**Kick-off: tethered inspection ROV**

Our dealers sell to harbour surveyors, wind-farm contractors and dam operators. They want an underwater vehicle that a small boat crew can launch to film structures and take cathodic-protection readings by touching the steel. Plan on 300 a year.

What it must do:
- Work down to 350 m, sealed to IP68 at that depth, in salt or fresh water from -2 to 30 °C. The crew re-trims it with hand tools.
- Run from our existing surface supply and tether: 9.5 mm diameter, 800 V DC, 3 A. This allows 1.8 kW on board. The tether bears 3,000 N and may haul the vehicle from above, behind or the side.
- Push at least 250 N ahead and 100 N sideways, and take up any pitch to film undersides.
- Carry 15 kg of tools, and supply four of them with 29 V at 5 A each.
- Press the contact probe on steel with 100 N while staying level, and survive running into it at full thrust. The pilot must see where it touches.
- Give video ahead, at least 10,000 lumens, and two scale marks 100 mm apart.

Limits, ready to dive with the probe fitted:
- 1,100 mm long, 800 mm wide and 450 mm high.
- 40 kg without other tools. Crew or hoist lift it, with 15 kg of tools aboard, at one point.

Service on deck: a thruster, a lamp or the power conversion must be exchangeable without opening any sealed housing.

Parts and assembly should cost less than €15,000, without the surface equipment.

We machine, cut, bend and weld metal in house, and we assemble and pressure-test. Regular suppliers cover castings, forgings, extrusions, plastic and rubber moulding, thermoforming, composites, printed prototypes, circuit boards, coatings and marine connectors.

The designer's answer:

**Push, power and pressure**

At 350 m the sea presses with 1,025 × 9.81 × 350 = 3.5 MPa, or 35 bar. That sizes everything dry. The tether sizes the frame with 3,000 N, and the lift sizes the handle: 35 kg of vehicle and 15 kg of tools make 490 N. The 1.8 kW sizes the thrusters. At 29.2 V it is 62 A, and I plan on 60 A for everything aboard.

The vehicle must push ahead, sidestep, and pitch at will. Four upright corner thrusters and two pointing aft would give every motion but sideways. A seventh thruster would add a pod, a seal, a lead and a hull connector. Instead I lean the four corner thrusters 26° from upright. That costs 10% of their lift (cos 26° = 0.90) and turns 44% of their thrust sideways. Front and rear pairs lean opposite ways, so roll and sway can be commanded separately. Six thrusters then serve six motions.

The two mains, their noses turned in 10°, are rated at 147 N each: 2 × 147 × cos 10° = 290 N ahead. The corners are rated at 85 N. All four lift 4 × 85 × cos 26° = 306 N, against 147 N for tools that weigh 15 kg in water. Sideways they give 149 N at most. Two of them run astern, where they lose about a fifth, and the others must match them or the vehicle rises. That leaves 4 × 68 × sin 26° = 119 N, less what holding roll costs.

**The pods**

Each propeller sits directly on its motor's shaft. A main needs 1.9 N m at 3,300 rpm, which is 657 W at the shaft from 26 A × 29.2 V = 759 W. A corner needs 0.65 N m at 3,700 rpm, which is 252 W from 321 W. The front bearing takes thrust and sea together. With the sea on the 13 mm sleeve of a main's seal, that is 147 + 3.5 × 133 = 612 N, which a circlip passes to the housing. Makers allow so small a ball bearing about a quarter of its static rating in pure thrust, some 490 N for the 6000, and the corners' 608s are over theirs too. Angular-contact bearings of the same size must be worked out before release.

Drivers in the hull would put their heat there and send three motor phases through every thruster's lead. I put each driver in its pod's nose, on an aluminium fin that the sea cools. Housings, nose caps and bearing plates are turned 6061. Propellers are investment cast in A356, in both hands, and hard anodised. Ducts are moulded in PA6-GF30, with 0.8 to 1.1 mm of clearance at the blade tips.

A moulded two-piece saddle clamps each pod to a 20 × 2.5 mm aluminium strut. Pegs enter both, so torque and thrust don't rely on friction. A main's thrust acts about 109 mm from its socket: 147 × 109 / 537 mm³ = 30 MPa in the strut. The lead runs inside it.

**What bears the sea and what floods**

One pressure hull for everything would save two caps and a docking connector, but changing the converter would open the camera housing. So there are two vessels on one axis. The hull, 140 mm in diameter, holds cameras and boards. Behind it a capsule, 130 mm in diameter and 260 mm long, holds the converter. The capsule docks into the hull's rear cap. A key rail sets its angle, and a latch bar with two screws holds it.

Titanium would end the corrosion worry, but the cost aim rules it out and the stress doesn't ask for it. Hoop stress is 3.5 × 70 / 3.5 = 70 MPa in the hull and 3.5 × 65 / 3 = 76 MPa in the capsule, and 6061-T6 yields near 276 MPa. I estimate buckling above 85 bar, to be proved in the pressure tank. Hard anodising and zinc anodes look after corrosion in the sea; in fresh water zinc does little, and the anodising serves alone.

The yellow shell only fairs, so it floods. At 300 a year, hand-laid composite takes too much labour and thermoformed sheet needs every opening trimmed. I choose injection-moulded ASA, 3 mm thick, parted along the shoulder so that both halves draw.

Buoyancy comes from 17.6 litres of syntactic foam: 17.6 × (1.025 - 0.30) = 12.8 kg of lift. Air in a longer hull would need another 0.8 m of 140 mm tube before counting its own weight. The foam is cured in moulds to fill the room between frame and shell. The centre of lift lies only about 4 mm above the centre of weight, so the vehicle pitches freely, but its controller must hold it level.

**A frame for the tether's pull**

Four 8 mm ribs of 6061, laser cut and jig drilled, are stacked on four M6 tie rods with tube spacers. A 15 mm spine joins the three rear ribs and carries handle and tether eye. The eye stands between ribs 192 mm apart: 3,000 × 97 × 95 / 192 = 144 N m. I widen the spine there from 34 to 44 mm. Less two M8 holes, that gives 137 MPa; unwidened it would be 213 MPa. The handle is bent from 14 × 2 mm stainless tube. At 490 N over 110 mm it sees at most 68 MPa.

**Touching the steel**

A skid of laser-cut trusses bolts under the frame with four M6 screws and holds a 40 mm boom. The probe's tip stands 283 mm ahead of the face, 66 mm above the ground. Its body is acetal, which insulates the reference cell from the steel tip.

The mains push 218 mm above the tip. Full thrust therefore tips the nose down with 290 × 0.218 = 63 N m. The corners, 545 mm apart, can just hold that, but mains and corners together would draw over 80 A. Within the 56 A left with the lamps on, I expect about 200 N of level contact.

The lower camera looks 30° down, and from its window the tip lies 25° down. A 9 mm tip on a 42 mm nose would hide the last 10 mm before the contact. So a 24 mm tip stands out of a 30 mm nose, and the camera sees the steel to within 1 mm of the point. Should slanting steel turn all 290 N across the tip, it sees 150 MPa just behind its point, where 316 yields near 205 MPa, and the acetal nose sees 290 × 71 / 2,615 mm³ = 8 MPa. The tip's 10 mm shank sits 20 mm deep in the nose, so that its M6 stud is spared the bending. Two lasers stand 100 mm apart, and two 6,000-lumen lamps sit low on a yoke.

Twelve steel discs of 125 g on the skid trim the vehicle. Fresh water takes off the four forward pairs.

**Leads, assembly and service**

Fourteen leads plug into the hull's rear cap: six thrusters, two lamps, four tool sockets and two velocity logs. With the capsule drawn out, a hand reaches them through its 130 mm tunnel. The tether's supply enters the dock from the side, so it stays plugged in. That can leave 800 V on the dock's open contacts, in reach of that hand. The crew must switch off the surface supply, give the converter two minutes to discharge and unplug the tether from its socket on the roof before they undo the latch bar. A warning laser-marked on the bar says so, and the converter is ordered with an input that bleeds below 60 V in one minute.

Pods, hull and capsule are built and tested first. The hull is bolted to the second rib, and ribs and foam are stacked on the tie rods. Then come spine, lower shell, struts, upper shell and nose. The leads are plugged in, the capsule slides in, and the skid goes on last.

Motors, bearings, seals, connectors, cameras, lamps' LEDs, logs, converter and computer are bought.

**Check**

- Depth and IP68: the stresses in both tubes hold; caps, windows and seals are to be tested, and the pods' front bearings must change. The lead's entry under a main pod's saddle is the leak path I trust least.
- Water temperature: missed at full power on my estimates, and to be tested. The converter should run 55 K above the sea, so 85 °C in 30 °C water. My estimates put the corner drivers' switches and the LEDs above their limits at full power. They need a better heat path into fin and lamp body before release, still to be worked out, and the model doesn't have it; derating would cost sideways thrust and light.
- Supply: met, with the controller sharing out 60 A. Full thrust on all axes at once isn't available, and four loaded tools leave the thrusters 36 A.
- Tether pull: to be tested. Bending from a pull straight up is 137 MPa in the spine, which holds against 276 MPa. But the eye stands 32 mm off the centreline, so that pull also twists the spine, and pulls from behind and the side bend the ribs as well. These sums are still to be done before release.
- Thrust: 290 N ahead and up to 119 N sideways, to be tested in a tank. Sideways the margin over 100 N is thin once roll is held. The corners' 85 N asks a lot of a 92 mm propeller. Four loaded tools leave about 290 × (36 / 52)^(2/3) = 227 N ahead, and holding up 15 kg leaves 4 × (85 - 41) × sin 26° = 77 N sideways. Both miss. The buyer must say whether full push is needed then; if so, tools need floats and less current.
- Any pitch: to be tested.
- Tools: 15 kg met on calculated lift. Four supplies of 5 A are met. The probe would take one of the four sockets, and the hull's rear cap has no room for a fifteenth lead, so a T-piece on the lower starboard socket feeds the probe and the fourth tool. The probe's 0.3 W adds 0.01 A to the tool's 5 A, on a 7 A fuse. It takes that socket's serial line, and leaves the tool Ethernet.
- Probe: about 200 N level, to be tested, and so is a run into steel at full thrust. My stresses are for a steady 290 N; the moving vehicle's blow isn't worked out yet, and may ask for a spring behind the probe. Sight of the contact is met by the lines of sight, to within 1 mm of the point. The probe blocks one beam of the forward log.
- Video and scale marks: two cameras and 100 mm, met.
- Light: 12,000 lumens fitted, to be tested, since derating the LEDs may bring it under 10,000.
- Size: about 995 × 712 × 402 mm, met.
- Mass: I budgeted 32 kg and the tally with trim weights is about 34 kg; met.
- Lift at one point: met, 68 MPa in the handle, where 316 yields near 205 MPa.
- Service: met, no sealed housing is opened. A thruster does need the upper shell off, and with it handle, eye and tether socket, which is slow.
- Trim: met with a hex key. Fresh water costs 34.3 - 34.3 / 1.025 = 0.84 kg of lift, and the eight discs weigh 0.87 kg in it.
- Cost: not costed, so €15,000 isn't shown. Quotes are needed first for converter, connectors and the logs, which the brief doesn't ask for. Aluminium vessels, laser-cut ribs, moulded shells and shared pod parts serve it.

design.py (build123d, millimetres) builds the pieces and their assembly, and ends with product, the parts list, where each made piece names the folder of its shop programs. Its other words: bodies: what moves as one, the first standing still; joins: how the copies of a body hold; joints: a tree, each at 0 in the pose drawn; cables: drawn only; order: each copy with the way it comes from, and how far; show: about six seconds of the product at work; carries: the load of its use; yearly: how many are made in a year; spec: the ratings, loads, sizes and flows of such a product; drives: what moves each axis; tools: tool points with their payload; balances: it walks, flies, swims or balances. Part 1 of 4:

FILE: design.py
"""Tethered inspection ROV, 350 m, with six ducted thrusters, a tool skid and a cathodic-protection probe.

x points to port, y aft, z up; the skid stands on z = 0. The yellow shell is a flooded fairing;
hull, power capsule, pods and lamps each bear the pressure on their own.
"""

import functools
import math
from collections import namedtuple
from types import SimpleNamespace

from build123d import *


X, Y, Z = Vector(1, 0, 0), Vector(0, 1, 0), Vector(0, 0, 1)
SIDES = (1, -1)  # port, starboard
PITCH = {2: 0.4, 2.5: 0.45, 3: 0.5, 4: 0.7, 5: 0.8, 6: 1, 8: 1.25}
CLEAR = {2: 2.4, 2.5: 2.9, 3: 3.4, 4: 4.5, 5: 5.5, 6: 6.6, 8: 9}
LEAD_IN = 0.5
FACE_CORD, FACE_GROOVE = 2, (2.5, 1.5)  # the O-rings under windows and lamp glasses are squeezed by a quarter


def sin(degrees):
    return math.sin(math.radians(degrees))


def cos(degrees):
    return math.cos(math.radians(degrees))


def tan(degrees):
    return math.tan(math.radians(degrees))


def ring_of(radius, count, first=0):
    return [(radius * cos(first + 360 * k / count), radius * sin(first + 360 * k / count)) for k in range(count)]


def frame(origin, z, x=None):
    return Location(Plane(origin, x_dir=x, z_dir=z))


# ---------------------------------------------------------------- shell sizes
WALL = 3
DRAFT = 2
SHELL_PLAY = 0.4  # added to the upper shell's screw holes for its shrinkage
AXIS_Z = 246  # hull and capsule lie on one axis
FLOOR_Z = 91
SEAM_Y, SEAM_Z, SEAM_GAP = -168, 294, 0.6  # the seam behind the nose cowl
STERN_Y = 330
PARTING = [(-200, 290), (170, 317), (198, 314), (264, AXIS_Z), (400, AXIS_Z)]  # y, z of the joint, laid along the shoulder so that both shells draw
SKIRT_LEAN = 0.06
BODY_ROWS = [  # y; shoulder x, z; slope x, z; crown x, z; foot of the flank x, z; belly x
    (-180, 127, 295, 78, 321, 27, 336, 123, 200, 113),
    (-150, 140, 297, 84, 325, 29, 342, 133, 200, 125),
    (-118, 149, 299, 88, 328, 30, 348, 140, 201, 135),
    (-60, 162, 303, 94, 338, 33, 360, 148, 200, 140),
    (0, 175, 307, 100, 345, 35, 361.5, 155, 191, 141),
    (71, 190, 312, 106, 351, 35, 361.5, 159, 186, 141),
    (135, 202, 317, 112, 353, 31, 364, 159, 184, 141),
    (158, 197, 319, 109, 351, 29, 364, 154, 184, 140),
    (185, 160, 321, 88, 347, 27, 363, 141, 186, 133),
    (207, 130, 317, 69, 345, 26, 361.5, 122, 188, 115),
    (236, 110, 307, 57, 342, 25, 359, 104, 190, 96),
    (274, 98, 295, 48, 337, 22, 359, 91, 190, 84),
    (302, 91, 286, 42, 331, 12, 364, 85, 190, 78),
    (342, 79, 272, 34, 320, 8, 360, 75, 190, 69),
]
BELLY_CREASE_Z = 138
NOSE_ROWS = [  # y; shoulder x, z; slope x, z; crown x, z; foot of the flank x, z; hollow over the lamp x, z; chin z
    (-262, 63, 277, 51, 297, 20, 298, 61, 202, 55, 189, 174),
    (-244, 73, 277, 55, 302, 21, 304, 71, 200, 62, 188, 171),
    (-208, 101, 285, 67, 315, 24, 323, 97, 197, 73, 187, 167),
    (-168, 132, 296, 80, 323, 28, 338.5, 127, 195, 77, 186, 163),
    (-152, 141, 298, 84, 326, 29, 343, 134, 194, 78, 185.5, 161),
]
CHIN_X = 48
BOW_KNEE_Z, BOW_FOOT_Y, BOW_SILL_Z = 165, -130, 205  # the lower shell's front wall
RAMP_Y, RAMP_Z = 215, 166  # the belly rises to the stern
FIN_Y, FIN_FOOT_Z = 302, 315
BEZEL_Y, BEZEL_DEPTH, BEZEL_WALL = -256, 11, 2.5
RAKE, KNEE_Z = 30, 230  # the lower camera looks down by this much
WINDOW_Z, WINDOW_SLANT = 266, 24
RECESS, RECESS_MOUTH, RECESS_DEPTH = (52, 27), (76, 40), 6
COWL_NOTCH_Y, COWL_NOTCH_H = -202, 34
ROOF_SCREWS = [(77, 320), (77, 337), (72, 335)]  # x, and z of the seat on each of the first three ribs
WELL_D = 8.5
PAD_Z, TETHER_PAD_Z = 363, 360
MAIN_WINDOW, STERN_NOTCH = (50, 36), (262, 313, 26)  # round the struts: length, height; from y, to y, half height
DRAINS = [(x, y) for x in (-45, 45) for y in (-90, -70, -50, -30, 25, 45)]

# ---------------------------------------------------------------- frame sizes
RIB_T = 8
RIB_Y = (-118, -3, 189, 270)
RIB_GAP = 6  # from a rib's edge to the outside of the shell
ROD_SPOTS = [(x, AXIS_Z + z) for x in (66, -66) for z in (59, -59)]
ROD_LENGTH, SPACER_D, SPACER_WALL = 416, 12, 2.5
SPINE_Z, SPINE_T, SPINE_W, SPINE_Y = 337, 15, 34, (-52, 280)
SPINE_SCREW_X, SPINE_BULGE = 11, (44, 30, 70)  # under the tether eye: wide, long, and long with its slopes
STRUT_D, STRUT_WALL, STRUT_START, PEG_AT, PEG_D = 20, 2.5, 13, 25, 7
SOCKET_L, SOCKET_H, SOCKET_T, SOCKET_DEPTH, SOCKET_BORE = 40, 42, 33, 27, 20.2
SOCKET_SCREWS = [(along, up) for along in (5, 33) for up in (15.5, -15.5)]
SOCKET_NOTCH, SOCKET_WAY, KEY_AT, SET_AT = (10, 19), 18.5, 12, 20.5
FRONT_SOCKET_H, FRONT_SOCKET_X, FRONT_LEAD_X, FRONT_WAY = 40, (74, 116), 83, (87, 20)  # the way's x and diameter: a plug goes round its corner
FRONT_SOCKET_SCREWS = [(x, s * z) for x, z in ((81, 14.5), (104, 13)) for s in SIDES]
PORT_BLOCK, PORT_AXIS, PORT_SCREW = (22, 36, 38), 22, (17, 12.5)  # across, high, along; the port's distance from the rib
PORT_SPOTS = [(150, 262, 1, -1, -59), (130, 178, 0, 1, -147)]  # block's face x, z, rib, its side, way of the barrel from aft
PORT_D, PORT_NECK, PORT_SPIGOT, PORT_TAB, PORT_OPENING = 18, 16, 12, (13.5, 3), (34, 24)  # one screw through the tab, behind the barrel, clocks a port
CABLE_SLOT = (93, 238, 18, 82)  # x, z, wide, high
TETHER_WAY, LOG_WAY_Z, PLUG_WAY = (25, 315), 152, 16  # every outside lead is threaded plug first
# The floats are 17.6 litres of syntactic foam, rated for 500 m. With them the vehicle weighs 34.2 kg, is 0.1 kg light in sea water and lies level,
# its lift 4 above its weight. Fresh water takes the four forward stacks of trim weights off.
FOAM_DENSITY = 0.3  # g/cm3
FLOAT_GAP, FLOAT_ROOF_GAP, FLOAT_END_GAP, FLOAT_WAIST_Y, FLOAT_HIP_Y = 3, 7, 1, 135, 160
FLOAT_CROWN_Y, NOSE_FLOAT_Y, COWL_FLOAT_Y, SPINE_GROOVE = -60, -163, -165, (0, SPINE_Z + 19, SPINE_W + 4, 40)
FLOAT_BOSSES = {0: [(38, 114.5, 57, 22), (87, 132, 57, 30)], 1: [(70, 140, 107, 42)], 2: [(58, 141, 101, 44), (105, 243, 30, 116)]}  # x, z, wide, high, in each rib's windows
BAY_STEP_Y, BAY_Y, BAY_W, BAY_FLOOR_Z, BAY_SILL_Z, BAY_ROOF_Z = 39, 79, 208, 194, 232, 288
HANDLE_Y, HANDLE_Z, HANDLE_D, HANDLE_WALL, HANDLE_BEND = (-39, 71), 395, 14, 2, 21
FOOT, FOOT_SCREW_X = (40, 18, 4), 13
EYE_Y, EYE_X, EYE_D, EYE_HOLE, EYE_T = 94, 32, 24, 11, 10
EYE_FOOT, EYE_SCREW_X = (42, 18, 23), 12  # it stands on the spine, through an opening by which air escapes
EYE_DISH = (37, 32, 356)  # x, diameter and floor of the hollow under the ring, which leaves 9 for a shackle
TETHER_Y, TETHER_PLATE, TETHER_CIRCLE = 256, (38, 36), 14

# ---------------------------------------------------------------- hull and capsule sizes
HULL = SimpleNamespace(r=70, bore=62, wall=3.5, length=179, flange=14, screw=4, circle=66, first=30, ring=116)
CAPSULE = SimpleNamespace(r=65, bore=59, wall=3, length=232, flange=14, screw=3, circle=62, first=0, ring=110)  # 130 x 260 over its caps; both tubes buckle above 85 bar
SPIGOT, SPIGOT_WALL, CORD, RIM, RIM_LEAD = 18, 6, 3, 19, (0.8, 2.2)  # the rings are stretched 2.6%, and meet a lead-in of 20 degrees
GROOVES, GROOVE_W, GROOVE_DEPTH = (5, 12.5), 4.15, 2.5
CAP_R, CAP_CIRCLE = 81, 75.5
CAP_Y = RIB_Y[1] + RIB_T / 2
HEAD_Y = CAP_Y - HULL.length
CAPSULE_Y = 92  # the front end of its tube
# Each lead is potted into its device and plugs into a penetrator, which a socket spanner tightens; a hand reaches the plugs through the capsule's tunnel.
PENETRATOR_CIRCLE, PENETRATOR_ANGLES = 48, (19, 43, 70, 97, 121, 145, 168)  # from the top down, on each side
PENETRATOR_SPOTS = [(PENETRATOR_CIRCLE * sin(a), -PENETRATOR_CIRCLE * cos(a)) for a in PENETRATOR_ANGLES]
PLUG, MAIN_PLUG = (SimpleNamespace(stem=stem, across=across, nose=nose, d=d) for stem, across, nose, d in ((10, 14, 12, 15), (14, 17, 15, 18)))
PLUG_SEAT, PLUG_NOSE, PLUG_BODY = 6, 8, 24
SENSOR_SPOTS = [(0, -27), (0, 27)]
DOCK_D, DOCK_EARS, DOCK_FLANGE = 20, [(21, 8), (-21, 8)], 4  # the ears lie off the centre, so that each half of the dock fits one way only
CAP_EARTH, LEAK_PROBE, COMPASS, COMPASS_Y, COMPASS_SCREW_X = (28, 20), (4.5, 8), (20, 12, 1.6), 45, 7
KEY_RAIL, KEY_NOTCH = (12, 5), (12.6, 9)  # it runs in a notch of two ribs, so that the capsule goes in at one angle only
SNOUT_W, SNOUT_TOP, SNOUT_BOTTOM, SNOUT_L, SNOUT_ROOM = 78, 46, -60, 67, (34, 37)
PANE, PANE_SEAL, GASKET_T, GASKET_SQUEEZE, GASKET_HOLE = (56, 32, 6), (50, 26.5, 5.5), 1, 0.2, (50, 26)
PANE_HOLLOW = (12, 2)  # radius and depth, on the dry side: through it the lens sees 120 degrees of water
PANE_FRAME, PANE_OPENING, PANE_SCREWS = (76, 44, 2.5), (48, 25), [(x, y) for x in (33.5, -33.5) for y in (12, -12)]
CAMERA_D, CAMERA_L, CAMERA_SEAT, CAMERA_SCREW_X = 18, 34, (44, 21, 4.5), 15
LASER_SPOTS, LASER_STEM = [(50, 12), (-50, 12)], 8
POST_SPOTS, POST_L = [(x, y) for x in (48, -48) for y in (33, -10)], 50
TRAY_T, TRAY_Y, TRAY_W, TRAY_L, TRAY_NECK, TRAY_FOOT_TOP = 4, -24, 88, 158, (54, 24), 13
TRAY_SCREWS = [(20, 7), (-20, 7)]
GAP_PAD = (36, 104, 6.6)  # it leads the power board's 15 W into the tray, whose foot lies in heat paste on the wet cap: about 45 K above the sea
LOOP_Y = -172  # the leads of the camera head are coiled here, so that it is plugged in with 100 of room
SHELF_W, SHELF_L, SHELF_T, SHELF_FOOT, SHELF_SCREWS, CONVERTER_MID = 64, 150, 15, 40, [(19, -10), (-19, -10)], 88
BOARD, BOARD_MID, BOARD_T = (80, 118), 94, 1.6
BOARD_HOLES = [(x, y) for x in (36, -36) for y in (54, -54)]
STANDOFFS, CONVERTER = (6, 35, 15), (80, 124, 52)
LEADS = ["log", "upper port", "main", "rear", "front", "lower port", "lamp"]  # of one side, from the top penetrator down
POWER_PLUGS = dict(zip(LEADS, [(30, -42), (30, 42), (29, 13), (30, -4), (30, -17), (30, 30), (30, -31)]))  # on the boards, to port
SIGNAL_PLUGS = {"upper port": (33, 40), "main": (33, 27), "rear": (33, 14), "front": (33, 1), "lower port": (33, -12), "log": (33, -25)}
TWELVE_VOLTS, LINK_PLUG, LASER_PLUG, COMPUTER_PLUG, DEPTH_PLUG = [(-16, -53), (16, -53)], (0, -53), (25, -53), (22, 53), (-22, 53)
INLETS, COMPASS_PLUG, LEAK_PLUGS = [(7, 51), (-7, 51)], (-14, -53), {"head": (14, -53), "cap": (-8, 53), "capsule": (8, 53)}
GRIP_CIRCLE, GRIP_TURN, GRIP_STALK, GRIP_D, GRIP_L = 28, 16, 80, 32, 38
GRIP_STUD, GRIP_THREAD, STALK_STUD, STALK_THREAD = 15, 18, 10, 12
ANODES = [(24, 160), (-24, 160)]
LATCH_X, LATCH_Z, LATCH_BAR, DOCK_PLAY = 60, 204, (14, 4), 0.5

# ---------------------------------------------------------------- lamp, skid and probe sizes
LAMP_X, LAMP_Z, LAMP_Y = 91, 153, -176
LAMP_R, LAMP_RING_R, LAMP_L, LAMP_SHOULDER, LAMP_FACE, LAMP_THREAD = 25, 27, 60, 30, 46, 48
LAMP_GLASS, LAMP_SEAL, LAMP_BORE, LED_SEAT, LAMP_LEAD, LAMP_STEM = (45, 5), 38, 36, 34, 13, 8
YOKE_Y, YOKE_RING, YOKE_POST, YOKE_BAR = -186, 30, (45, 140), (118, 150)
FRONT_LOG, FRONT_LOG_Z, FRONT_LOG_TURN = (44, 15), 138, 0  # its beams stand in an upright cross, so that three of them clear the probe
DOWN_LOG, DOWN_LOG_Y = (80, 32), 108
TRUSS_X, TRUSS_T = 121, 6
TRUSS_OUTLINE = [(-108, 90, 0, 4), (-92, 0, 0, 8), (260, 0, 0, 12), (272, 22, 0, 12), (272, 90, 0, 4)]
TRUSS_WINDOWS = [
    [(-95, 74), (-84, 16), (-77, 16), (-68, 74)], [(-65, 16), (-5, 16), (-45, 74), (-56, 74)],
    [(-31, 74), (9, 16), (29, 16), (63, 74)], [(43, 16), (141, 16), (100, 74), (77, 74)],
    [(114, 74), (155, 16), (167, 16), (200, 74)], [(181, 16), (251, 16), (251, 74), (214, 74)],
]
SADDLE_Y, BAR_Y, BAR, BAR_Z = (-56, 53), (160, 245), (12, 15), 8
HANGER, HANGER_SCREW_X = (50, 20, 16), (79, 97)
WEIGHT, WEIGHT_X, WEIGHT_STACK, WEIGHT_Y = (45, 10), 62, 2, (SADDLE_Y[1], *BAR_Y)  # every cross member but the foremost takes two stacks of 250 g
BOOM_Z, BOOM_D, BOOM_WALL, BOOM_Y, BOOM_LEAD_Y, BUSH_D = 66, 40, 2, (-275, 59), -110, 18
NECK_SCREWS, BOOM_EAR = (10, 26), 30
PROBE_Y, PROBE_D, PROBE_L, PROBE_BORE, PROBE_SCREW = -344, 54, 124, 36, 13
PROBE_NOSE, PROBE_CONE, PROBE_TIP, TIP_FLATS = (30, 32), (15, 15), 24, 12  # all stay under the lower camera's line of sight to the contact
PROBE_FLOAT, PROBE_FLOAT_X, PROBE_FLOAT_SCREWS, PROBE_FLOAT_SEAT = (31, 66), 23.5, (16, 90), 42.5

# ---------------------------------------------------------------- thruster sizes
# z runs along the pod from the centre of its dome
# A driver's y runs toward the motor; its screws and plugs stand outside the housing's mouth, where the nose cap frees them.
Plug = namedtuple("Plug", "y pins pitch hole high")
MAIN = SimpleNamespace(
    name="Main", r=32, spigot=54, saddle=(70, 120), lead=85, gland=10, cable=8.5, core=3, plate=79,
    rotor_r=18, shaft=10, bearing=(26, 8), seal=22, tail=(150, 164, 21), screw=4, screws=4, circle=15.5,
    duct_r=66, duct=(151, 215), vanes=4, hub_r=15, hub=(173, 201), blade=9.5, nut=8, anode=(17, 12),
    rod=6, flat=(74, 106), guard=[(42, 119), (70, 140), (70, 230), (-71, 230)], spread=26,
    fin_r=24, fin_flat=-14, driver=(44, 88, 5), driver_holes=[(15, -38), (15, -3), (-15, -3)], signal=(-14.5, -38),
    supply=Plug(-38, 2, 7.2, 4.5, 15.5), phases=Plug(-3, 3, 7, 3.8, 15.5))  # XT60 and MR60
CORNER = SimpleNamespace(
    name="Corner", r=22.5, spigot=7, saddle=(23, 63), lead=43, gland=8, cable=5.5, core=1.7, plate=37,
    rotor_r=11, shaft=8, bearing=(22, 7), seal=18, tail=(102, 120, 17), screw=3, screws=3, circle=13,
    duct_r=51, duct=(113, 169), vanes=5, hub_r=12, hub=(128, 150), blade=7, nut=6, anode=(13, 10),
    rod=5, flat=(25, 61), guard=[(32, 74), (58, 110), (58, 176)], spread=21,
    fin_r=15, fin_flat=-6.5, driver=(32, 46, 5), driver_holes=[(10.6, -11), (-10.6, -11)], signal=(-10.4, -17.8),
    supply=Plug(-18.8, 2, 5, 1.8, 10.7), phases=Plug(-8.1, 3, 3.5, 1.9, 10.7))  # XT30 and MR30
STATOR_L, TAPER_L = 50, 8.5  # a stack of 42: the rated torques ask 22 and 20 kPa of the air gaps
SEAL_SEAT, SEAL_L, POD_KEY = 12, 18, (8, 2)
CLIP_W, CLIP_T, CLIP_GROOVE_W, CLIP_GROOVE_DEPTH = 2.3, 1.5, 1.6, 0.6  # snap rings for bores, SB 55 and SB 36: they have no lugs, and pass over the plate's fin
LOCK_NUTS = {3: (5.5, 2.4, 4), 6: (10, 5.2, 7), 8: (13, 6.8, 9.2)}  # ISO 10511: across, hexagon's height, height
for size in (MAIN, CORNER):
    size.bore = size.r - 4.5
    size.plate_end = size.plate + size.bearing[1] + 3
    size.stator_at = size.plate_end + 1
    size.rear_bearing = size.stator_at + STATOR_L + 1
    size.seat_end = size.rear_bearing + size.bearing[1] + 0.2  # end float, so that the stack never nips the bearings
    size.throat = size.tail[1] + 3.5
    size.pin_at = size.hub[0] + 2
    size.flat_y = 3.5 + 0.2 * size.rod
    size.driver_at = size.plate - 2 - size.driver[1] / 2
    size.fin = (size.driver_at - size.driver[1] / 2, size.driver_at + size.driver[1] / 2 + 0.5)
    size.notch_r = size.bearing[0] / 2 + 2
    size.anode_at = size.hub[1] + 1.6 + LOCK_NUTS[size.nut][2]
    size.guard_bolts = [(-size.guard[0][0], z) for z in (size.flat[0] + 7, size.flat[1] - 7)]
TOE, CANT, SWEEP, MAIN_RISE = 10, 26, 36, 10
REAR_RISE = CANT - math.degrees(math.asin(sin(CANT) * cos(SWEEP)))  # so that front and rear share one saddle
PAD_T, PIN_RELIEF = 0.5, 2.5
SADDLE_WALL, SADDLE_GAP, SADDLE_FLANGE, SADDLE_REACH, EAR = 3, 0.2, 3.5, 38, (31, 17)
DOME_SEAM, RING_SEAM, SEAM_GROOVE = 2, 6, (0.9, 0.4)  # behind each dome, and ahead of a main pod's joint
GRILLE_T, GRILLE_BARS, GRILLE_RINGS, GRILLE_CIRCLE = 5, 20, (30.5, 41, 51), 59
BLADES, BLADE_SPREAD = 4, 0.62


def thruster(name, size, side, root, axis, inward, strut, hand):
    """One thruster's frames. root: where its strut meets the pod; axis: nose to duct; inward: along the strut."""
    root, axis, inward = (Vector(side * v[0], v[1], v[2]) for v in (root, axis, inward))
    across = (inward - axis * inward.dot(axis)).normalized()
    pod = frame(root - across * size.r - axis * size.lead, axis, across)
    flip = size is CORNER and axis.dot(inward) < 0
    up = (Z - inward * inward.Z).normalized()
    return SimpleNamespace(
        name=name, size=size, side=side, axis=axis, inward=inward, across=across, normal=axis.cross(across), up=up, root=root, pod=pod, hand=hand, length=strut,
        saddle=pod * Pos(0, 0, size.lead) * Rot(180 * flip, 0, 0), flip=flip,
        strut=frame(root + inward * STRUT_START, inward, axis.cross(across)),
        socket=frame(root + inward * (STRUT_START + strut - SOCKET_DEPTH), inward.cross(up), inward))


SIDE_NAMES = {1: "port", -1: "starboard"}
MAINS = [thruster(f"main {SIDE_NAMES[s]}", MAIN, s, (226, CAP_Y + SOCKET_T / 2, 278), (sin(TOE), cos(TOE), 0), (-cos(MAIN_RISE), 0, -sin(MAIN_RISE)), 91, s) for s in SIDES]
FRONTS = [thruster(f"front {SIDE_NAMES[s]}", CORNER, s, (205, -240, 238), (-sin(CANT), 0, -cos(CANT)), (-cos(SWEEP), sin(SWEEP), 0), 136, s) for s in SIDES]
REARS = [thruster(f"rear {SIDE_NAMES[s]}", CORNER, s, (148, RIB_Y[3] + (RIB_T + SOCKET_T) / 2, 248), (sin(CANT), 0, -cos(CANT)), (-cos(REAR_RISE), 0, -sin(REAR_RISE)), 54, -s) for s in SIDES]
CORNERS = FRONTS + REARS
THRUSTERS = MAINS + CORNERS


# ---------------------------------------------------------------- sketches and features
def toward(a, b, distance):
    f = distance / math.dist(a[:2], b[:2])
    return (a[0] + (b[0] - a[0]) * f, a[1] + (b[1] - a[1]) * f)


def outline(corners):
    """A face through corners (x, y), (x, y, chamfer) or (x, y, 0, radius)."""
    edges, spans = [], []
    for k, corner in enumerate(corners):
        before, here, after = corners[k - 1], Vector(corner[:2]), corners[(k + 1) % len(corners)]
        u, v = (Vector(toward(corner, other, 1)) - here for other in (before, after))
        half = u.get_angle(v) / 2
        cut = corner[3] / tan(half) if len(corner) == 4 else corner[2] if len(corner) == 3 else 0
        spans.append((here + u * cut, here + v * cut))
        if len(corner) == 4:
            edges.append(Edge.make_three_point_arc(spans[-1][0], here + (u + v).normalized() * corner[3] * (1 / sin(half) - 1), spans[-1][1]))
        elif cut:
            edges.append(Edge.make_line(*spans[-1]))
    edges += [Edge.make_line(a[1], b[0]) for a, b in zip(spans, spans[1:] + spans[:1]) if (a[1] - b[0]).length > 1e-6]
    face = Face(Wire(edges))
    return face if face.normal_at().Z > 0 else -face


def both_sides(half):
    return half + [(-p[0], *p[1:]) for p in reversed(half)]


def rounded(width, height, radius):
    return outline([(x * width / 2, y * height / 2, 0, radius) for x, y in ((1, 1), (-1, 1), (-1, -1), (1, -1))])


def spin(profile, mode=Mode.ADD):
    """Revolves a profile of (radius, z) about z."""
    revolve(Plane.XZ * outline(profile), Axis.Z, mode=mode)


def side_prism(corners):
    """What lies within a side view of (y, z) corners."""
    return Solid.extrude(Plane.YZ.offset(-500) * outline(corners), X * 1000)


def taper(place, width, height, radius, length, draft=DRAFT):
    """A rounded block that grows by its draft along the place's z."""
    grow = length * tan(draft)
    ends = [place * rounded(width, height, radius), place * Pos(0, 0, length) * rounded(width + 2 * grow, height + 2 * grow, radius + grow)]
    return Solid.make_loft([face.outer_wire() for face in ends], ruled=True)


def pin(at, along, d, length, draft=DRAFT):
    """A round pin that grows by its draft."""
    return Solid.make_cone(d / 2, d / 2 + length * tan(draft), length, Plane(at, z_dir=along))


Bore = namedtuple("Bore", "at along d depth tap tap_depth pitch blind")


def drilled(at, along, d, depth, blind=False):
    return Bore(Vector(at), Vector(along), d, depth, 0, 0, 0, blind)


def tapped(at, along, m, length, through=False, pitch=0):
    """A tapped hole; a blind one is drilled three pitches deeper than its thread."""
    pitch = pitch or PITCH[m]
    return Bore(Vector(at), Vector(along), round(m - pitch + 0.01, 1) if m > 3 else m - pitch, length + 3 * pitch * (not through), m, length, pitch, not through)


def bore(holes):
    cutters = []
    for hole in holes:
        r = hole.d / 2
        thread = [(hole.tap / 2, 0), (hole.tap / 2, hole.tap_depth)] if hole.tap else [(r, 0)]
        core = [(r, hole.tap_depth)] * bool(hole.tap) + [(r, hole.depth)] if hole.depth > hole.tap_depth else []
        shape = outline([(0, 0), *thread, *core, (0, hole.depth + hole.blind * r * tan(31))])
        cutters.append(frame(hole.at, hole.along) * Solid.revolve(Plane.XZ * shape, 360, Axis.Z))
    add(cutters, mode=Mode.SUBTRACT)


def make_turned(profile, holes=()):
    with BuildPart() as piece:
        spin(profile)
        if holes:
            bore(holes)
    return piece.part


def make_plate(sketch, thickness, holes=()):
    with BuildPart() as piece:
        extrude(sketch, thickness, dir=Z)
        if holes:
            bore(holes)
    return piece.part


def plain_tube(d, wall, length):
    return [(d / 2 - wall, 0), (d / 2, 0), (d / 2, length), (d / 2 - wall, length)]


def make_tube(d, wall, length, holes=()):
    return make_turned(plain_tube(d, wall, length), holes)


# ---------------------------------------------------------------- skin
def along(rows, y):
    """The row at y, on curves that pass through the rows and never overshoot them."""
    rates = [[(v - u) / (b[0] - a[0]) for u, v in zip(a, b)] for a, b in zip(rows, rows[1:])]
    slopes = [rates[0], *([2 * p * q / (p + q) if p * q > 0 else 0 for p, q in zip(a, b)] for a, b in zip(rates, rates[1:])), rates[-1]]
    k = max(min(sum(row[0] <= y for row in rows), len(rows) - 1) - 1, 0)
    h = rows[k + 1][0] - rows[k][0]
    t = (y - rows[k][0]) / h
    return [(1 + 2 * t) * (1 - t) ** 2 * a + t * (1 - t) ** 2 * h * p + t * t * (3 - 2 * t) * b + t * t * (t - 1) * h * q
            for a, b, p, q in zip(rows[k], rows[k + 1], slopes[k], slopes[k + 1])]


def parting_z(y):
    (a, za), (b, zb) = next(pair for pair in zip(PARTING, PARTING[1:]) if y <= pair[1][0])
    return za + (zb - za) * (y - a) / (b - a)


def seam(z, ahead=0):
    return (SEAM_Y - ahead + (SEAM_Z - z) * tan(DRAFT), z)


def roof_net(y):
    """Control points of half the upper shell's section, from below the joint to the crown."""
    _, width, shoulder, xm, zm, xt, zt, *_ = along(BODY_ROWS, y)
    joint = parting_z(y)
    shoulder = max(shoulder, joint + 4)
    blend = 7 + 0.3 * (shoulder - joint)
    side = [(width - SKIRT_LEAN * (z - joint), z) for z in (joint - 40, joint - 20, shoulder - blend, shoulder)]
    return [*side, toward(side[-1], (xm, zm), blend), (xm, zm), (xt, zt), (xt / 3, zt)]


def tub_net(y):
    """Control points of half the lower shell's section, from above the joint to below the floor."""
    _, width, *_, xf, zf, xb = along(BODY_ROWS, y)
    joint, crease = parting_z(y), BELLY_CREASE_Z
    side = [(width + SKIRT_LEAN * up, joint + up) for up in (40, 12, -3, -9)]
    flank = [(xf + 1.5, zf + 30), (xf + 0.4, zf + 6), (xf, zf), (xb + 2.2, zf - 11), (xb + 1.6, zf - 18)]
    belly = [(xb + 0.4, crease + 5), (xb, crease), (xb - 0.5, crease - 5), (xb - 3, FLOOR_Z + 14), (xb - 3.6, FLOOR_Z + 4)]
    return [*side, *flank, *belly, (xb - 14, FLOOR_Z - 12), (xb - 30, FLOOR_Z - 28), (xb / 3, FLOOR_Z - 28)]


def nose_net(y):
    """Control points of half the nose's section, from the chin to the crown."""
    _, width, shoulder, xm, zm, xt, zt, xf, zf, xh, zh, chin = along(NOSE_ROWS, y)
    foot, corner = (xf, zf), (width, shoulder)
    return [(xt / 2, chin), (CHIN_X, chin), (xh, zh), toward(foot, (xh, zh), 7), foot, toward(foot, corner, 9),
            toward(corner, foot, 10), corner, toward(corner, (xm, zm), 9), (xm, zm), (xt, zt), (xt / 3, zt)]


def inset(net, y, wall):
    """The net moved in by a wall, square to the surface."""
    here, ahead, behind = net(y), net(y + 2), net(y - 2)
    sense, points = math.copysign(1, here[-1][1] - here[0][1]), []
    for k, (x, z) in enumerate(here):
        v = toward((x, z), here[k + 1] if k + 1 < len(here) else (-x, z), 1)
        u = toward((x, z), here[k - 1], 1) if k else (2 * x - v[0], 2 * z - v[1])
        chord = math.dist(u, v)
        nx, nz = sense * (u[1] - v[1]) / chord, sense * (v[0] - u[0]) / chord
        sweep = ((ahead[k][0] - behind[k][0]) * nx + (ahead[k][1] - behind[k][1]) * nz) / 4
        step = wall * math.hypot(1, sweep) * 2 / chord
        points.append((x + nx * step, z + nz * step))
    return points


@functools.cache
def skin(net, wall=0):
    """A smooth solid through the net's sections, a wall inside the outer surface."""
    rows, count = (NOSE_ROWS, 7) if net is nose_net else (BODY_ROWS, 44)
    sections = []
    for k in range(count + 1):
        y = rows[0][0] + (rows[-1][0] - rows[0][0]) * k / count
        poles = [(x, y, z) for x, z in both_sides(inset(net, y, wall))]
        last = len(poles) - 2
        curve = Edge.make_bspline(poles, [0, 0, *range(last + 1), last, last], 2)
        sections.append(Wire([curve, Edge.make_line(poles[-1], poles[0])]))
    return Solid.make_loft(sections)


JOINT_LINE = [seam(parting_z(SEAM_Y)), *PARTING[1:-1], (STERN_Y, AXIS_Z)]
HANDLE_SCREWS = [(x, y) for y in HANDLE_Y for x in (FOOT_SCREW_X, -FOOT_SCREW_X)]
TETHER_SCREWS = [(x, TETHER_Y + y) for x, y in ring_of(TETHER_CIRCLE, 3, 90)]
WELLS = [(s * x, y, z) for (x, z), y in zip(ROOF_SCREWS, RIB_Y) for s in SIDES]
FLOOR_SCREWS = [(s * x, y) for y in RIB_Y[1:3] for s in SIDES for x in HANGER_SCREW_X]
BOW_SCREWS = [(s * HANGER_SCREW_X[0], RIB_Y[0]) for s in SIDES]
DOWN_LOG_SCREWS = [(x, DOWN_LOG_Y + y) for x, y in ring_of(30, 4, 45)]
SPINE_TOP = SPINE_Z + SPINE_T


def stern_z(z):
    return (STERN_Y - abs(z - AXIS_Z) * tan(DRAFT + 1), z)


def stern_notches(way):
    """Round the rear struts, from the joint up (1) or down (-1)."""
    y0, y1, half = STERN_NOTCH
    lean = (half + 10) * tan(DRAFT + 1)
    notch = side_prism([(y0 - lean, AXIS_Z - way * 10), (y0, AXIS_Z + way * half, 0, 6), (y1, AXIS_Z + way * half, 0, 6), (y1 + lean, AXIS_Z - way * 10)])
    return notch & Solid.make_box(280, 200, 200, Plane((-140, y0 - 50, AXIS_Z - 100)))


def roof_view(wall=0):
    """The upper shell's side view; with a wall, that of the room under it."""
    fin = [(stern_z(FIN_FOOT_Z)[0] - 1.2 * wall, FIN_FOOT_Z), (FIN_Y - 1.2 * wall, 367), (FIN_Y - 1.2 * wall - 12, 400)]
    if wall:
        return side_prism([(-200, 200), (360, 200), (360, FIN_FOOT_Z - wall), (fin[0][0] + 0.3, FIN_FOOT_Z - wall), *fin, (-200, 400)])
    return side_prism([*JOINT_LINE, *fin, seam(400)])


def roof_bosses():
    """Screw, hole's place, and height of the pad, for each boss that stands on the spine."""
    return [*[(4, at, PAD_Z) for at in HANDLE_SCREWS], *[(3, at, TETHER_PAD_Z) for at in TETHER_SCREWS]]


def eye_dish(wall):
    """The hollow under the tether eye's ring, grown by a wall."""
    x, d, floor = EYE_DISH
    return pin((x, EYE_Y, floor - wall), Z, d + 1.2 * wall, 14, 30)


@functools.cache
def make_upper_shell():
    with BuildPart() as shell:
        add(skin(roof_net) & roof_view())
        add(skin(roof_net, WALL) & roof_view(WALL), mode=Mode.SUBTRACT)
        add(stern_notches(1), mode=Mode.SUBTRACT)
        add([pin(at, Z, WELL_D + 5, 30) & skin(roof_net, WALL / 2) for at in WELLS])
        add([pin((x, y, z + WALL), Z, WELL_D - 0.6, 30, 1) for x, y, z in WELLS], mode=Mode.SUBTRACT)
        add([taper(frame((0, y, PAD_Z), -Z, X), FOOT[0] + 2, FOOT[1] + 2, 4, WALL + 0.5, 10) for y in HANDLE_Y])
        add(taper(frame((0, TETHER_Y, TETHER_PAD_Z), -Z, X), TETHER_PLATE[0] + 1, TETHER_PLATE[1] + 1, 7.5, WALL + 0.5, 10))
        add(eye_dish(WALL) & skin(roof_net, WALL / 2))
        add(eye_dish(0), mode=Mode.SUBTRACT)
        add([pin((*at, SPINE_TOP), Z, CLEAR[m] + SHELL_PLAY + 4, z - SPINE_TOP - 2) for m, at, z in roof_bosses()])
        bore([drilled((*at, z), -Z, CLEAR[m] + SHELL_PLAY, z - SPINE_TOP) for m, at, z in roof_bosses()])
        bore([drilled(at, Z, CLEAR[4] + SHELL_PLAY, WALL) for at in WELLS])
        add([pin((0, TETHER_Y, SPINE_TOP), Z, PLUG_WAY, 14), taper(frame((0, EYE_Y, SPINE_TOP), Z, X), EYE_FOOT[0] + 2, EYE_FOOT[1] + 2, 2.5, 14)], mode=Mode.SUBTRACT)
    return shell.part


def tub_floor(wall):
    """Side view of the lower shell from the bow's knee to the top of the ramp, a wall inside it."""
    return [(seam(BOW_KNEE_Z)[0] + wall, BOW_KNEE_Z + 0.2 * wall, 0, 24 - wall), (BOW_FOOT_Y + 0.63 * wall, FLOOR_Z + wall, 0, 9 - wall),
            (RAMP_Y - 0.3 * wall, FLOOR_Z + wall, 0, 40 - wall), stern_z(RAMP_Z + 1.2 * wall)]


def tub_view(wall=0):
    """The lower shell's side view; with a wall, that of the room in it, which is open above the bow's sill and at the stern."""
    *floor, ramp = tub_floor(wall)
    if wall:
        return side_prism([(-200, 400), (-200, BOW_SILL_Z), seam(BOW_SILL_Z, -wall), *floor, toward(ramp, floor[-1], -40), (360, 400)])
    return side_prism([*reversed(JOINT_LINE), *floor, ramp])


def port_frames():
    """For each tool port: its block's place, and its own."""
    for x, z, rib, way, barrel in PORT_SPOTS:
        for side in SIDES:
            base = RIB_Y[rib] + way * RIB_T / 2
            yield SimpleNamespace(side=side, rib=rib, way=way, block=frame((side * x, base, z), Y * way, X * side),
                                  port=frame((side * x, base + way * PORT_AXIS, z), X * side, (0, cos(barrel), sin(barrel))))


PORTS = list(port_frames())


def flank_openings(side):
    """Where the main strut and two tool ports pass the flank."""
    strut = MAINS[0].socket.position + MAINS[0].inward * -14
    window = taper(frame((side * 130, strut.Y + 4, strut.Z), X * side, Y), *MAIN_WINDOW, 9, 100)
    return [window, *[taper(p.port * Pos(-4, 0, -10), *PORT_OPENING, 9, 115) for p in PORTS if p.side == side]]


def bow_openings():
    """For the lamps' and the forward log's leads, and the posts of the lamp yoke."""
    spots = [*[(s * LAMP_X, LAMP_Z + LAMP_LEAD, PLUG_WAY) for s in SIDES], *[(s * YOKE_POST[0], YOKE_POST[1], SPACER_D + 2.5) for s in SIDES], (0, FRONT_LOG_Z, PLUG_WAY)]
    return [pin((x, RIB_Y[0] - 15, z), -Y, d, 60) for x, z, d in spots]


def hull_notch():
    return Solid.make_cylinder(HULL.r + 4, 30, Plane((0, SEAM_Y - 10, AXIS_Z), z_dir=Y))


@functools.cache
def make_lower_shell(side_openings=True):
    with BuildPart() as shell:
        add(skin(tub_net) & tub_view())
        add(skin(tub_net, WALL) & tub_view(WALL), mode=Mode.SUBTRACT)
        add([hull_notch(), stern_notches(-1)], mode=Mode.SUBTRACT)
        if side_openings:
            add([*flank_openings(1), *flank_openings(-1), *bow_openings()], mode=Mode.SUBTRACT)
        with BuildSketch(Plane.XY.offset(FLOOR_Z)):  # screw holes and drains
            with Locations(*FLOOR_SCREWS, *BOW_SCREWS):
                Circle(CLEAR[5] / 2 + 0.25)
            with Locations(*DOWN_LOG_SCREWS):
                Circle(CLEAR[4] / 2)
            with Locations((0, DOWN_LOG_Y)):
                Circle(PLUG_WAY / 2)
            with Locations(*DRAINS):
                SlotOverall(44, 6)
        extrude(amount=WALL, mode=Mode.SUBTRACT)
    return shell.part


def nose_face(back):
    """Side view of the nose's front, so far behind the bezel's face: upright, then raked under the knee."""
    y, knee = BEZEL_Y + back, KNEE_Z - (BEZEL_DEPTH - back) * tan(RAKE / 2)
    return [(y, 360), (y, knee), (y + (knee - 140) * tan(RAKE), 140)]


HEAD = frame((0, HEAD_Y, AXIS_Z), -Y, X)
WINDOWS = [Pos(0, WINDOW_Z - AXIS_Z, SNOUT_L), Pos(0, KNEE_Z - AXIS_Z, SNOUT_L) * Rot(RAKE, 0, 0) * Pos(0, -WINDOW_SLANT, 0)]  # on the head


def cowl_openings():
    """The slot for the camera head, and the notches for the front struts."""
    slot = taper(frame((0, BEZEL_Y, AXIS_Z + (SNOUT_TOP + SNOUT_BOTTOM) / 2), Y, X), SNOUT_W + 3, SNOUT_TOP - SNOUT_BOTTOM + 3, 5, 48, 1)
    z, r = FRONTS[0].root.Z, COWL_NOTCH_H / 2
    notch = side_prism([(COWL_NOTCH_Y, z + r, 0, r - 2), (COWL_NOTCH_Y, z - r, 0, r - 2), (-150, z - r - 4), (-150, z + r + 4)])
    return [slot, notch]


@functools.cache
def make_nose_cowl():
    with BuildPart() as cowl:
        add(skin(nose_net) & side_prism([*nose_face(BEZEL_DEPTH), seam(140, SEAM_GAP), seam(360, SEAM_GAP)]))
        add(skin(nose_net, WALL) & side_prism([*nose_face(BEZEL_DEPTH + WALL), (-140, 140), (-140, 360)]), mode=Mode.SUBTRACT)
        add(cowl_openings(), mode=Mode.SUBTRACT)
        bore([drilled((x, BEZEL_Y + BEZEL_DEPTH, AXIS_Z + z), Y, d, WALL) for spots, d in ((POST_SPOTS, CLEAR[4]), (LASER_SPOTS, 7)) for x, z in spots])
    return cowl.part


def recess(window, grow, deeper):
    """The funnel in front of a camera window, grown by a wall."""
    ends = [(RECESS_MOUTH, BEZEL_DEPTH), (RECESS, BEZEL_DEPTH - RECESS_DEPTH)]
    (w0, h0), z0 = ends[0]
    (w1, h1), z1 = ends[1]
    faces = [HEAD * window * Pos(0, 0, z0 + (z1 - z0) * f) * rounded(w0 + (w1 - w0) * f + 2 * grow, h0 + (h1 - h0) * f + 2 * grow, 4 + grow) for f in deeper]
    return Solid.make_loft([face.outer_wire() for face in faces], ruled=True)


@functools.cache
def make_bezel():
    with BuildPart() as bezel:
        add(skin(nose_net) & side_prism([*nose_face(0), *reversed(nose_face(BEZEL_DEPTH))]))
        add(skin(nose_net, BEZEL_WALL) & side_prism([*nose_face(BEZEL_WALL), *reversed(nose_face(BEZEL_DEPTH + 5))]), mode=Mode.SUBTRACT)
        add([recess(window, 3.5, (0.3, 1)) for window in WINDOWS])
        add([pin((x, BEZEL_Y + BEZEL_DEPTH, AXIS_Z + z), -Y, 11.5, BEZEL_DEPTH - 1) for x, z in POST_SPOTS])
        add([recess(window, 0, (-0.2, 1.2)) for window in WINDOWS], mode=Mode.SUBTRACT)
        add([pin((x, BEZEL_Y + BEZEL_DEPTH - WALL, AXIS_Z + z), -Y, 7.6, BEZEL_DEPTH, 1) for x, z in POST_SPOTS], mode=Mode.SUBTRACT)
        bore([drilled((x, BEZEL_Y, AXIS_Z + z), Y, d, depth) for spots, d, depth in ((POST_SPOTS, CLEAR[4], BEZEL_DEPTH), (LASER_SPOTS, 6, BEZEL_WALL)) for x, z in spots])
    return bezel.part


# ---------------------------------------------------------------- frame
# A rib is drawn in x and z; its own z runs forward from its aft face.
def rib_place(k):
    return frame((0, RIB_Y[k] + RIB_T / 2, 0), -Y, X)


def floor_z(y):
    return FLOOR_Z + WALL + max(y - RAMP_Y + 8, 0) * (RAMP_Z - FLOOR_Z) / (STERN_Y - RAMP_Y)


def side_line(y, gap):
    """Half the lower shell's section at y, a gap inside it, from the bilge up to the shoulder."""
    _, width, *_, xf, zf, xb = along(BODY_ROWS, y)
    return [(xb - 3 - gap, floor_z(y) + 16), (xb + 1 - gap, zf - 10), (xf - 1 - gap, zf + 4), (xf + 0.5 - gap, zf + 33), (width - 4 - gap, parting_z(y) - 8)]


def socket_screws(unit):
    return [unit.socket * Pos(at, up, 0) for at, up in SOCKET_SCREWS]


def port_screws(port):
    return [port.block * Pos(-PORT_SCREW[0], y, PORT_BLOCK[2]) for y in (PORT_SCREW[1], -PORT_SCREW[1])]


LEAD_WAYS = [*[(0, s * LAMP_X, LAMP_Z + LAMP_LEAD) for s in SIDES], (0, 0, FRONT_LOG_Z + 2), (1, 0, LOG_WAY_Z)]  # rib, x, z
RIB_WINDOWS = [  # of the port side; the main rib is solid above its struts, where it carries their thrust round the cable slot
    [[(8, 102), (69, 102), (69, 114), (88, 114), (88, 102), (113, 102), (118, 112), (120, 149), (57, 149), (57, 127), (8, 127)], [(15, 151), (50, 155), (76, 157), (76, 174), (48, 178), (15, 168)],
     [(80, 181), (102, 181), (102, 200), (125, 200), (126, 213), (78, 213)], [(80, 264), (129, 264), (131, 284), (90, 306), (80, 301), (80, 294), (64, 291)], [(18, 323), (52, 306), (57, 317), (18, 330)]],
    [[(15, 102), (69, 102), (69, 117), (125, 117), (129, 182), (141, 198), (142, 231), (109, 231), (109, 189), (79, 189), (77, 174), (46, 174), (15, 162)],
     [(22, 327), (54, 310), (66, 318), (66, 329), (22, 331)]],
    [[(6, 102), (69, 102), (69, 117), (111, 117), (115, 172), (77, 172), (28, 177), (6, 164)],
     [(79, 181), (116, 181), (121, 192), (122, 222), (130, 302), (88, 323), (80, 317), (80, 295), (63, 288), (74, 256), (88, 254), (88, 230), (72, 228), (64, 204), (79, 196)]],
    [[(40, 148), (63, 148), (71, 173), (56, 176), (44, 186), (36, 179)]],
]


def rib_sketch(k):
    y = RIB_Y[k] + (RIB_T / 2 if k > 1 else -RIB_T / 2)
    bottom = floor_z(y) + 3 * (k == 3)
    side = side_line(y, RIB_GAP)
    if k < 3:
        x, seat = ROOF_SCREWS[k]
        top = [(x + 7.5, seat), *[(x - 10, seat), (24, SPINE_Z)] * (seat < SPINE_Z)]
        half = [(side[0][0] - 9, bottom), *side, *top]
    else:
        ear = REARS[0].socket.position
        half = [(side[0][0] - 10, bottom), *side[:2], (83, ear.Z - 21), (ear.X + 1, ear.Z - 20), (ear.X - 1, ear.Z + 21), (86, ear.Z + 25), (80, 300), (48, 328), (18, SPINE_Z)]
    ways = [(s * FRONT_WAY[0], FRONTS[0].root.Z, FRONT_WAY[1]) for s in SIDES if k == 0] + [(x, z, PLUG_WAY) for rib, x, z in LEAD_WAYS if rib == k]
    with BuildSketch() as sketch:
        add(outline([(*p, 0, 4) for p in both_sides(half)]))
        with Locations((0, AXIS_Z)):
            Circle((HULL.r if k < 2 else CAPSULE.r) + 0.4, mode=Mode.SUBTRACT)
        add([outline([(s * x, z, 0, 2) for x, z in window]) for window in RIB_WINDOWS[k] for s in SIDES], mode=Mode.SUBTRACT)
        if k == 1:
            with Locations(*[(s * CABLE_SLOT[0], CABLE_SLOT[1]) for s in SIDES]):
                RectangleRounded(*CABLE_SLOT[2:], 6, mode=Mode.SUBTRACT)
        for x, z, d in ways + [(x, z, CLEAR[6]) for x, z in ROD_SPOTS]:
            with Locations((x, z)):
                Circle(d / 2, mode=Mode.SUBTRACT)
        if k == 2:  # notch for the tether's lead
            with Locations((TETHER_WAY[0] - 1, TETHER_WAY[1] - 4)):
                SlotOverall(22, 13, rotation=70, mode=Mode.SUBTRACT)
        if k > 1:  # notches for the capsule's rail and the rear thrusters' leads
            with Locations((0, AXIS_Z - CAPSULE.r)):
                RectangleRounded(KEY_NOTCH[0], 2 * KEY_NOTCH[1], 1, mode=Mode.SUBTRACT)
            with Locations(*[(s * 68, AXIS_Z - 4) for s in SIDES]):
                SlotOverall(26, 12, mode=Mode.SUBTRACT)
    return sketch.sketch.face()


def rib_holes(k):
    """Tapped and drilled holes of a rib."""
    through = lambda m, spots: [tapped((x, z, RIB_T), -Z, m, RIB_T, through=True) for x, z in spots]
    holes = through(4, [(at.position.X, at.position.Z) for port in PORTS if port.rib == k for at in port_screws(port)])
    holes += through(4, [(at.position.X, at.position.Z) for unit in {1: MAINS, 3: REARS}.get(k, []) for at in socket_screws(unit)])
    if k == 0:
        holes += [drilled((s * x, FRONTS[0].root.Z + z, RIB_T), -Z, CLEAR[5], RIB_T) for s in SIDES for x, z in FRONT_SOCKET_SCREWS]
        holes += through(5, [(s * YOKE_POST[0], YOKE_POST[1]) for s in SIDES])
    if k == 1:
        holes += through(4, [(x, AXIS_Z + z) for x, z in ring_of(CAP_CIRCLE, 4)])
    if k == 3:
        holes += through(5, [*ANODES, *[(s * LATCH_X, LATCH_Z) for s in SIDES]])
    if k < 3:
        holes += [tapped((s * ROOF_SCREWS[k][0], ROOF_SCREWS[k][1], RIB_T / 2), -Y, 4, 9) for s in SIDES]
    holes += [tapped((x, FLOOR_Z + WALL, RIB_T / 2), Y, 5, 13 if k else 9) for x, y in FLOOR_SCREWS + BOW_SCREWS if y == RIB_Y[k]]
    if k:
        holes += [tapped((s * SPINE_SCREW_X, SPINE_Z, RIB_T / 2), -Y, 5, 11.5) for s in SIDES]
    return holes


def make_bow_rib():
    return make_plate(rib_sketch(0), RIB_T, rib_holes(0))


def make_main_rib():
    return make_plate(rib_sketch(1), RIB_T, rib_holes(1))


def make_aft_rib():
    return make_plate(rib_sketch(2), RIB_T, rib_holes(2))


def make_stern_rib():
    return make_plate(rib_sketch(3), RIB_T, rib_holes(3))


SPACER_L = [b - a - RIB_T for a, b in zip(RIB_Y, RIB_Y[1:])]


def make_bow_spacer():
    return make_tube(SPACER_D, SPACER_WALL, SPACER_L[0])


def make_middle_spacer():
    return make_tube(SPACER_D, SPACER_WALL, SPACER_L[1])


def make_stern_spacer():
    return make_tube(SPACER_D, SPACER_WALL, SPACER_L[2])


SPINE_SCREWS = [(s * SPINE_SCREW_X, y) for y in RIB_Y[1:] for s in SIDES]
EYE_SCREWS = [(s * EYE_SCREW_X, EYE_Y) for s in SIDES]


def spine_sketch():
    """The tether's 3000 N bend it by 140 MPa at the eye."""
    half, (wide, level, sloped) = SPINE_W / 2, SPINE_BULGE
    side = [(half, SPINE_Y[0]), (half, EYE_Y - sloped / 2), (wide / 2, EYE_Y - level / 2), (wide / 2, EYE_Y + level / 2), (half, EYE_Y + sloped / 2), (half, SPINE_Y[1])]
    with BuildSketch() as sketch:
        add(outline([(*p, 0, 5) for p in both_sides(side)]))
        with Locations((0, TETHER_Y)):
            Circle(PLUG_WAY / 2, mode=Mode.SUBTRACT)
        with Locations((0, 219)):
            SlotOverall(44, 18, rotation=90, mode=Mode.SUBTRACT)
    return sketch.sketch.face()


def spine_holes():
    taps = [*[(m, at) for m, at, _ in roof_bosses()], *[(8, at) for at in EYE_SCREWS]]
    return [*[tapped((*at, SPINE_T), -Z, m, SPINE_T, through=True) for m, at in taps], *[drilled((*at, SPINE_T), -Z, CLEAR[5], SPINE_T) for at in SPINE_SCREWS]]


def make_spine():
    return make_plate(spine_sketch(), SPINE_T, spine_holes())

def socket_sketch():
    """x runs inward along the strut; the notch lets the lead turn out."""
    h, (deep, wide) = SOCKET_H / 2, SOCKET_NOTCH
    half = [(0, h, 0, 3), (SOCKET_L, h, 0, 3), (SOCKET_L, wide / 2), (SOCKET_L - deep, wide / 2, 0, 6)]
    return outline(half + [(p[0], -p[1], *p[2:]) for p in reversed(half)])


def strut_seat(mouth, inward, further, blind=False):
    return [drilled(mouth, inward, SOCKET_BORE, SOCKET_DEPTH), drilled(mouth, inward, SOCKET_WAY, SOCKET_DEPTH + further, blind)]


def strut_locks(mouth, inward, up, height):
    return [tapped(mouth + inward * at + up * height, -up, 5, height - STRUT_D / 2 + 1.5, through=True) for at in (KEY_AT, SET_AT)]


def socket_screw_holes():
    return [drilled((*at, SOCKET_T / 2), -Z, CLEAR[4], SOCKET_T) for at in SOCKET_SCREWS]


def make_strut_socket():
    with BuildPart() as socket:
        extrude(socket_sketch(), SOCKET_T / 2, both=True)
        bore(strut_seat(Vector(), X, SOCKET_L - SOCKET_DEPTH))
        bore(socket_screw_holes())
        bore(strut_locks(Vector(), X, Y, SOCKET_H / 2))
    return socket.part


FRONT_MOUTH = Vector(FRONTS[0].socket.position.X, FRONTS[0].socket.position.Y)
FRONT_BASE = RIB_Y[0] - RIB_T / 2


def front_socket_sketch():
    side = FRONTS[0].inward.cross(Z) * 14.5
    outer, inner = FRONT_MOUTH + side, FRONT_MOUTH - side
    x0, x1 = FRONT_SOCKET_X
    return outline([(x0, FRONT_BASE, 0, 2), (x0, inner.Y + (inner.X - x0) * tan(SWEEP), 0, 4), (inner.X, inner.Y, 0, 2), (outer.X, outer.Y, 0, 2), (x1, outer.Y + 4, 0, 2), (x1, FRONT_BASE, 0, 2)])


def front_socket_holes():
    lead = drilled((FRONT_WAY[0], FRONT_BASE, 0), -Y, FRONT_WAY[1], 28, blind=True)
    screws = [tapped((x, FRONT_BASE, z), -Y, 5, 10) for x, z in FRONT_SOCKET_SCREWS]
    return [lead, *screws, *[hole for up in (Z, -Z) for hole in strut_locks(FRONT_MOUTH, FRONTS[0].inward, up, FRONT_SOCKET_H / 2)]]


def front_seat():
    return strut_seat(FRONT_MOUTH, FRONTS[0].inward, 2, blind=True)


def make_front_socket():
    with BuildPart() as socket:
        extrude(front_socket_sketch(), FRONT_SOCKET_H / 2, both=True)
        bore(front_seat())
        bore(front_socket_holes())
    return socket.part


def strut_holes(unit):
    """The saddle's pegs enter the first two, the socket's key screw the third."""
    up = Vector(unit.up.dot(unit.normal), unit.up.dot(unit.inward.cross(unit.normal)), 0)
    pegs = [drilled((s * STRUT_D / 2, 0, PEG_AT - STRUT_START), -X * s, PEG_D + 0.3, STRUT_WALL + 1) for s in SIDES]
    return [*pegs, drilled(up * STRUT_D / 2 + Z * (unit.length - SOCKET_DEPTH + KEY_AT), -up, 5.2, STRUT_WALL + 1)]


def make_strut(unit):
    return make_tube(STRUT_D, STRUT_WALL, unit.length, strut_holes(unit))


def port_tab(port):
    return port.port * Pos(-PORT_TAB[0], 0, PORT_TAB[1])


def port_block_screws():
    return [drilled((-PORT_SCREW[0], s * PORT_SCREW[1], PORT_BLOCK[2]), -Z, CLEAR[4], PORT_BLOCK[2]) for s in SIDES]


def port_block_holes():
    """The port's seat, and a hole for its tab in each of the block's four places."""
    tabs = [(port.block.inverse() * port_tab(port)).position for port in PORTS]
    return [drilled((0, 0, PORT_AXIS), -X, PLUG_WAY, PORT_BLOCK[0]), *[tapped((0, at.Y, at.Z), -X, 4, 8.5) for at in tabs]]


def port_block_sketch():
    return Pos(-PORT_BLOCK[0] / 2, 0) * rounded(*PORT_BLOCK[:2], 3)


def make_port_block():
    return make_plate(port_block_sketch(), PORT_BLOCK[2], port_block_screws() + port_block_holes())


def float_outline(at, y, shrink=0):
    """A float's section at one y, as the shell allows it at another, drawn in by its draft."""
    _, width, shoulder, xm, zm, xt, zt, *_ = along(BODY_ROWS, y)
    side = [(x - shrink, z) for x, z in side_line(y, FLOAT_GAP)[:-1]] + [(width - 5 - FLOAT_GAP - shrink, shoulder - 9)]
    low, roof = floor_z(y) + 1 + shrink, FLOAT_ROOF_GAP + shrink
    half = [(side[0][0] - 11, low), (side[0][0], low + 13), *side[1:], (xm - 4, zm - roof), (xt - 6, zt - roof)]
    return (frame((0, at, 0), -Y, X) * outline([(*p, 0, 5) for p in both_sides(half)])).outer_wire()


RIB_FRONT, RIB_BACK = ([y + way * RIB_T / 2 for y in RIB_Y] for way in (-1, 1))


def float_ways(start, end, rounds, slots):
    """What runs through a float: hull, capsule and spacers as x, z and diameter, and slots for leads. All widen from start to end."""
    way, length = Y * math.copysign(1, end - start), abs(end - start)
    return [*[pin((x, start, z), way, d, length, 1) for x, z, d in rounds], *[taper(frame((x, start, z), way, X), width, height, 5, length, 1) for x, z, width, height in slots]]


HULL_WAY, CAPSULE_WAY = ((0, AXIS_Z, 2 * vessel.r + 2) for vessel in (HULL, CAPSULE))
SPACER_WAYS = [(x, z, SPACER_D + 1) for x, z in ROD_SPOTS]


def port_pocket(port):
    at = port.block.position + X * port.side * (6 - 18 * port.rib)
    return taper(frame(at + Y * port.way * (PORT_BLOCK[2] + 7), -Y * port.way, X), 106, PORT_BLOCK[1] + 4, 5, PORT_BLOCK[2] + 7)


def face_pockets(rib, way, x, z, width, height):
    """A shallow relief on each side of a float, for what stands proud of a rib's front (-1) or back (1)."""
    return [taper(frame((s * x, RIB_Y[rib] + way * (RIB_T / 2 + 6), z), -Y * way, X), width, height, 4, 7) for s in SIDES]


def well_pockets(rib, way):
    x, seat = ROOF_SCREWS[rib]
    return face_pockets(rib, way, x, seat + 19, WELL_D + 10, 40)


def float_bosses(rib, way):
    """They enter a rib's windows from its front (1) or back (-1), and locate a float."""
    return [taper(frame((s * x, RIB_Y[rib] - way * RIB_T / 2, z), Y * way, X), width, height, 4, RIB_T - 0.5, -DRAFT) for x, z, width, height in FLOAT_BOSSES[rib] for s in SIDES]


def cowl_float_ways():
    """Room for the snout with its lasers and posts, the hull's end, and the front struts."""
    front, z, step = BEZEL_Y + BEZEL_DEPTH, FRONTS[0].root.Z, HEAD_Y - HULL.flange - 6
    posts = [spot[1] for spot in POST_SPOTS]
    slots = [(AXIS_Z + SNOUT_TOP - 60, SNOUT_W + 2, 122), (AXIS_Z + sum(posts) / len(posts), 2 * LASER_SPOTS[0][0] + 15, max(posts) - min(posts) + 10)]
    return [*[taper(frame((0, front, at), Y, X), width, height, 4, 90, 1) for at, width, height in slots], pin((0, step, AXIS_Z), Y, 2 * HULL.r + 2, 50, 1),
            taper(frame((0, step - 3, z - 30), Y, X), 300, FRONT_SOCKET_H + 73, 5, 50, 1)]


def make_cowl_float():
    front, foot = nose_face(BEZEL_DEPTH + WALL)[:2], BOW_SILL_Z - 2
    knee = (front[1][0] + (front[1][1] - foot) * tan(RAKE), foot)
    with BuildPart() as block:
        add(skin(nose_net, WALL + 1) & side_prism([*front, knee, (COWL_FLOAT_Y, foot - 1.5), (COWL_FLOAT_Y, 360)]))
        for way in cowl_float_ways():
            add(way, mode=Mode.SUBTRACT)
    return block.part


def nose_float_ways():
    """It slides over the hull, the tie nuts and the front sockets, and leaves the sockets' screws open from above."""
    z, posts = FRONTS[0].root.Z, [(s * YOKE_POST[0], YOKE_POST[1], SPACER_D + 1) for s in SIDES]
    leads = [(x, at, PLUG_WAY + 1) for rib, x, at in LEAD_WAYS if rib == 0]
    keys = [(s * 93, z + 60, 22, 110) for s in SIDES]
    return [*float_ways(RIB_FRONT[0], NOSE_FLOAT_Y, [HULL_WAY, *SPACER_WAYS, *posts, *leads], [(s * 91, z, 54, FRONT_SOCKET_H + 2) for s in SIDES]),
            *float_ways(NOSE_FLOAT_Y + 14, NOSE_FLOAT_Y, [], keys)]


def make_nose_float():
    foot, knee = (BOW_FOOT_Y + 1, FLOOR_Z + 8), (seam(BOW_KNEE_Z)[0] + 5, BOW_KNEE_Z + 3)
    with BuildPart() as block:
        add(Solid.make_loft([float_outline(RIB_FRONT[0], RIB_FRONT[0]), float_outline(NOSE_FLOAT_Y, NOSE_FLOAT_Y, 1)], ruled=True))
        add(side_prism([(0, foot[1] - 3), foot, knee, (knee[0] - 1.5, BOW_SILL_Z + 2), (NOSE_FLOAT_Y - 5, BOW_SILL_Z + 3), (NOSE_FLOAT_Y - 5, 400), (0, 400)]), mode=Mode.INTERSECT)
        add([*nose_float_ways(), *well_pockets(0, -1)], mode=Mode.SUBTRACT)
        add(float_bosses(0, 1))
    return block.part
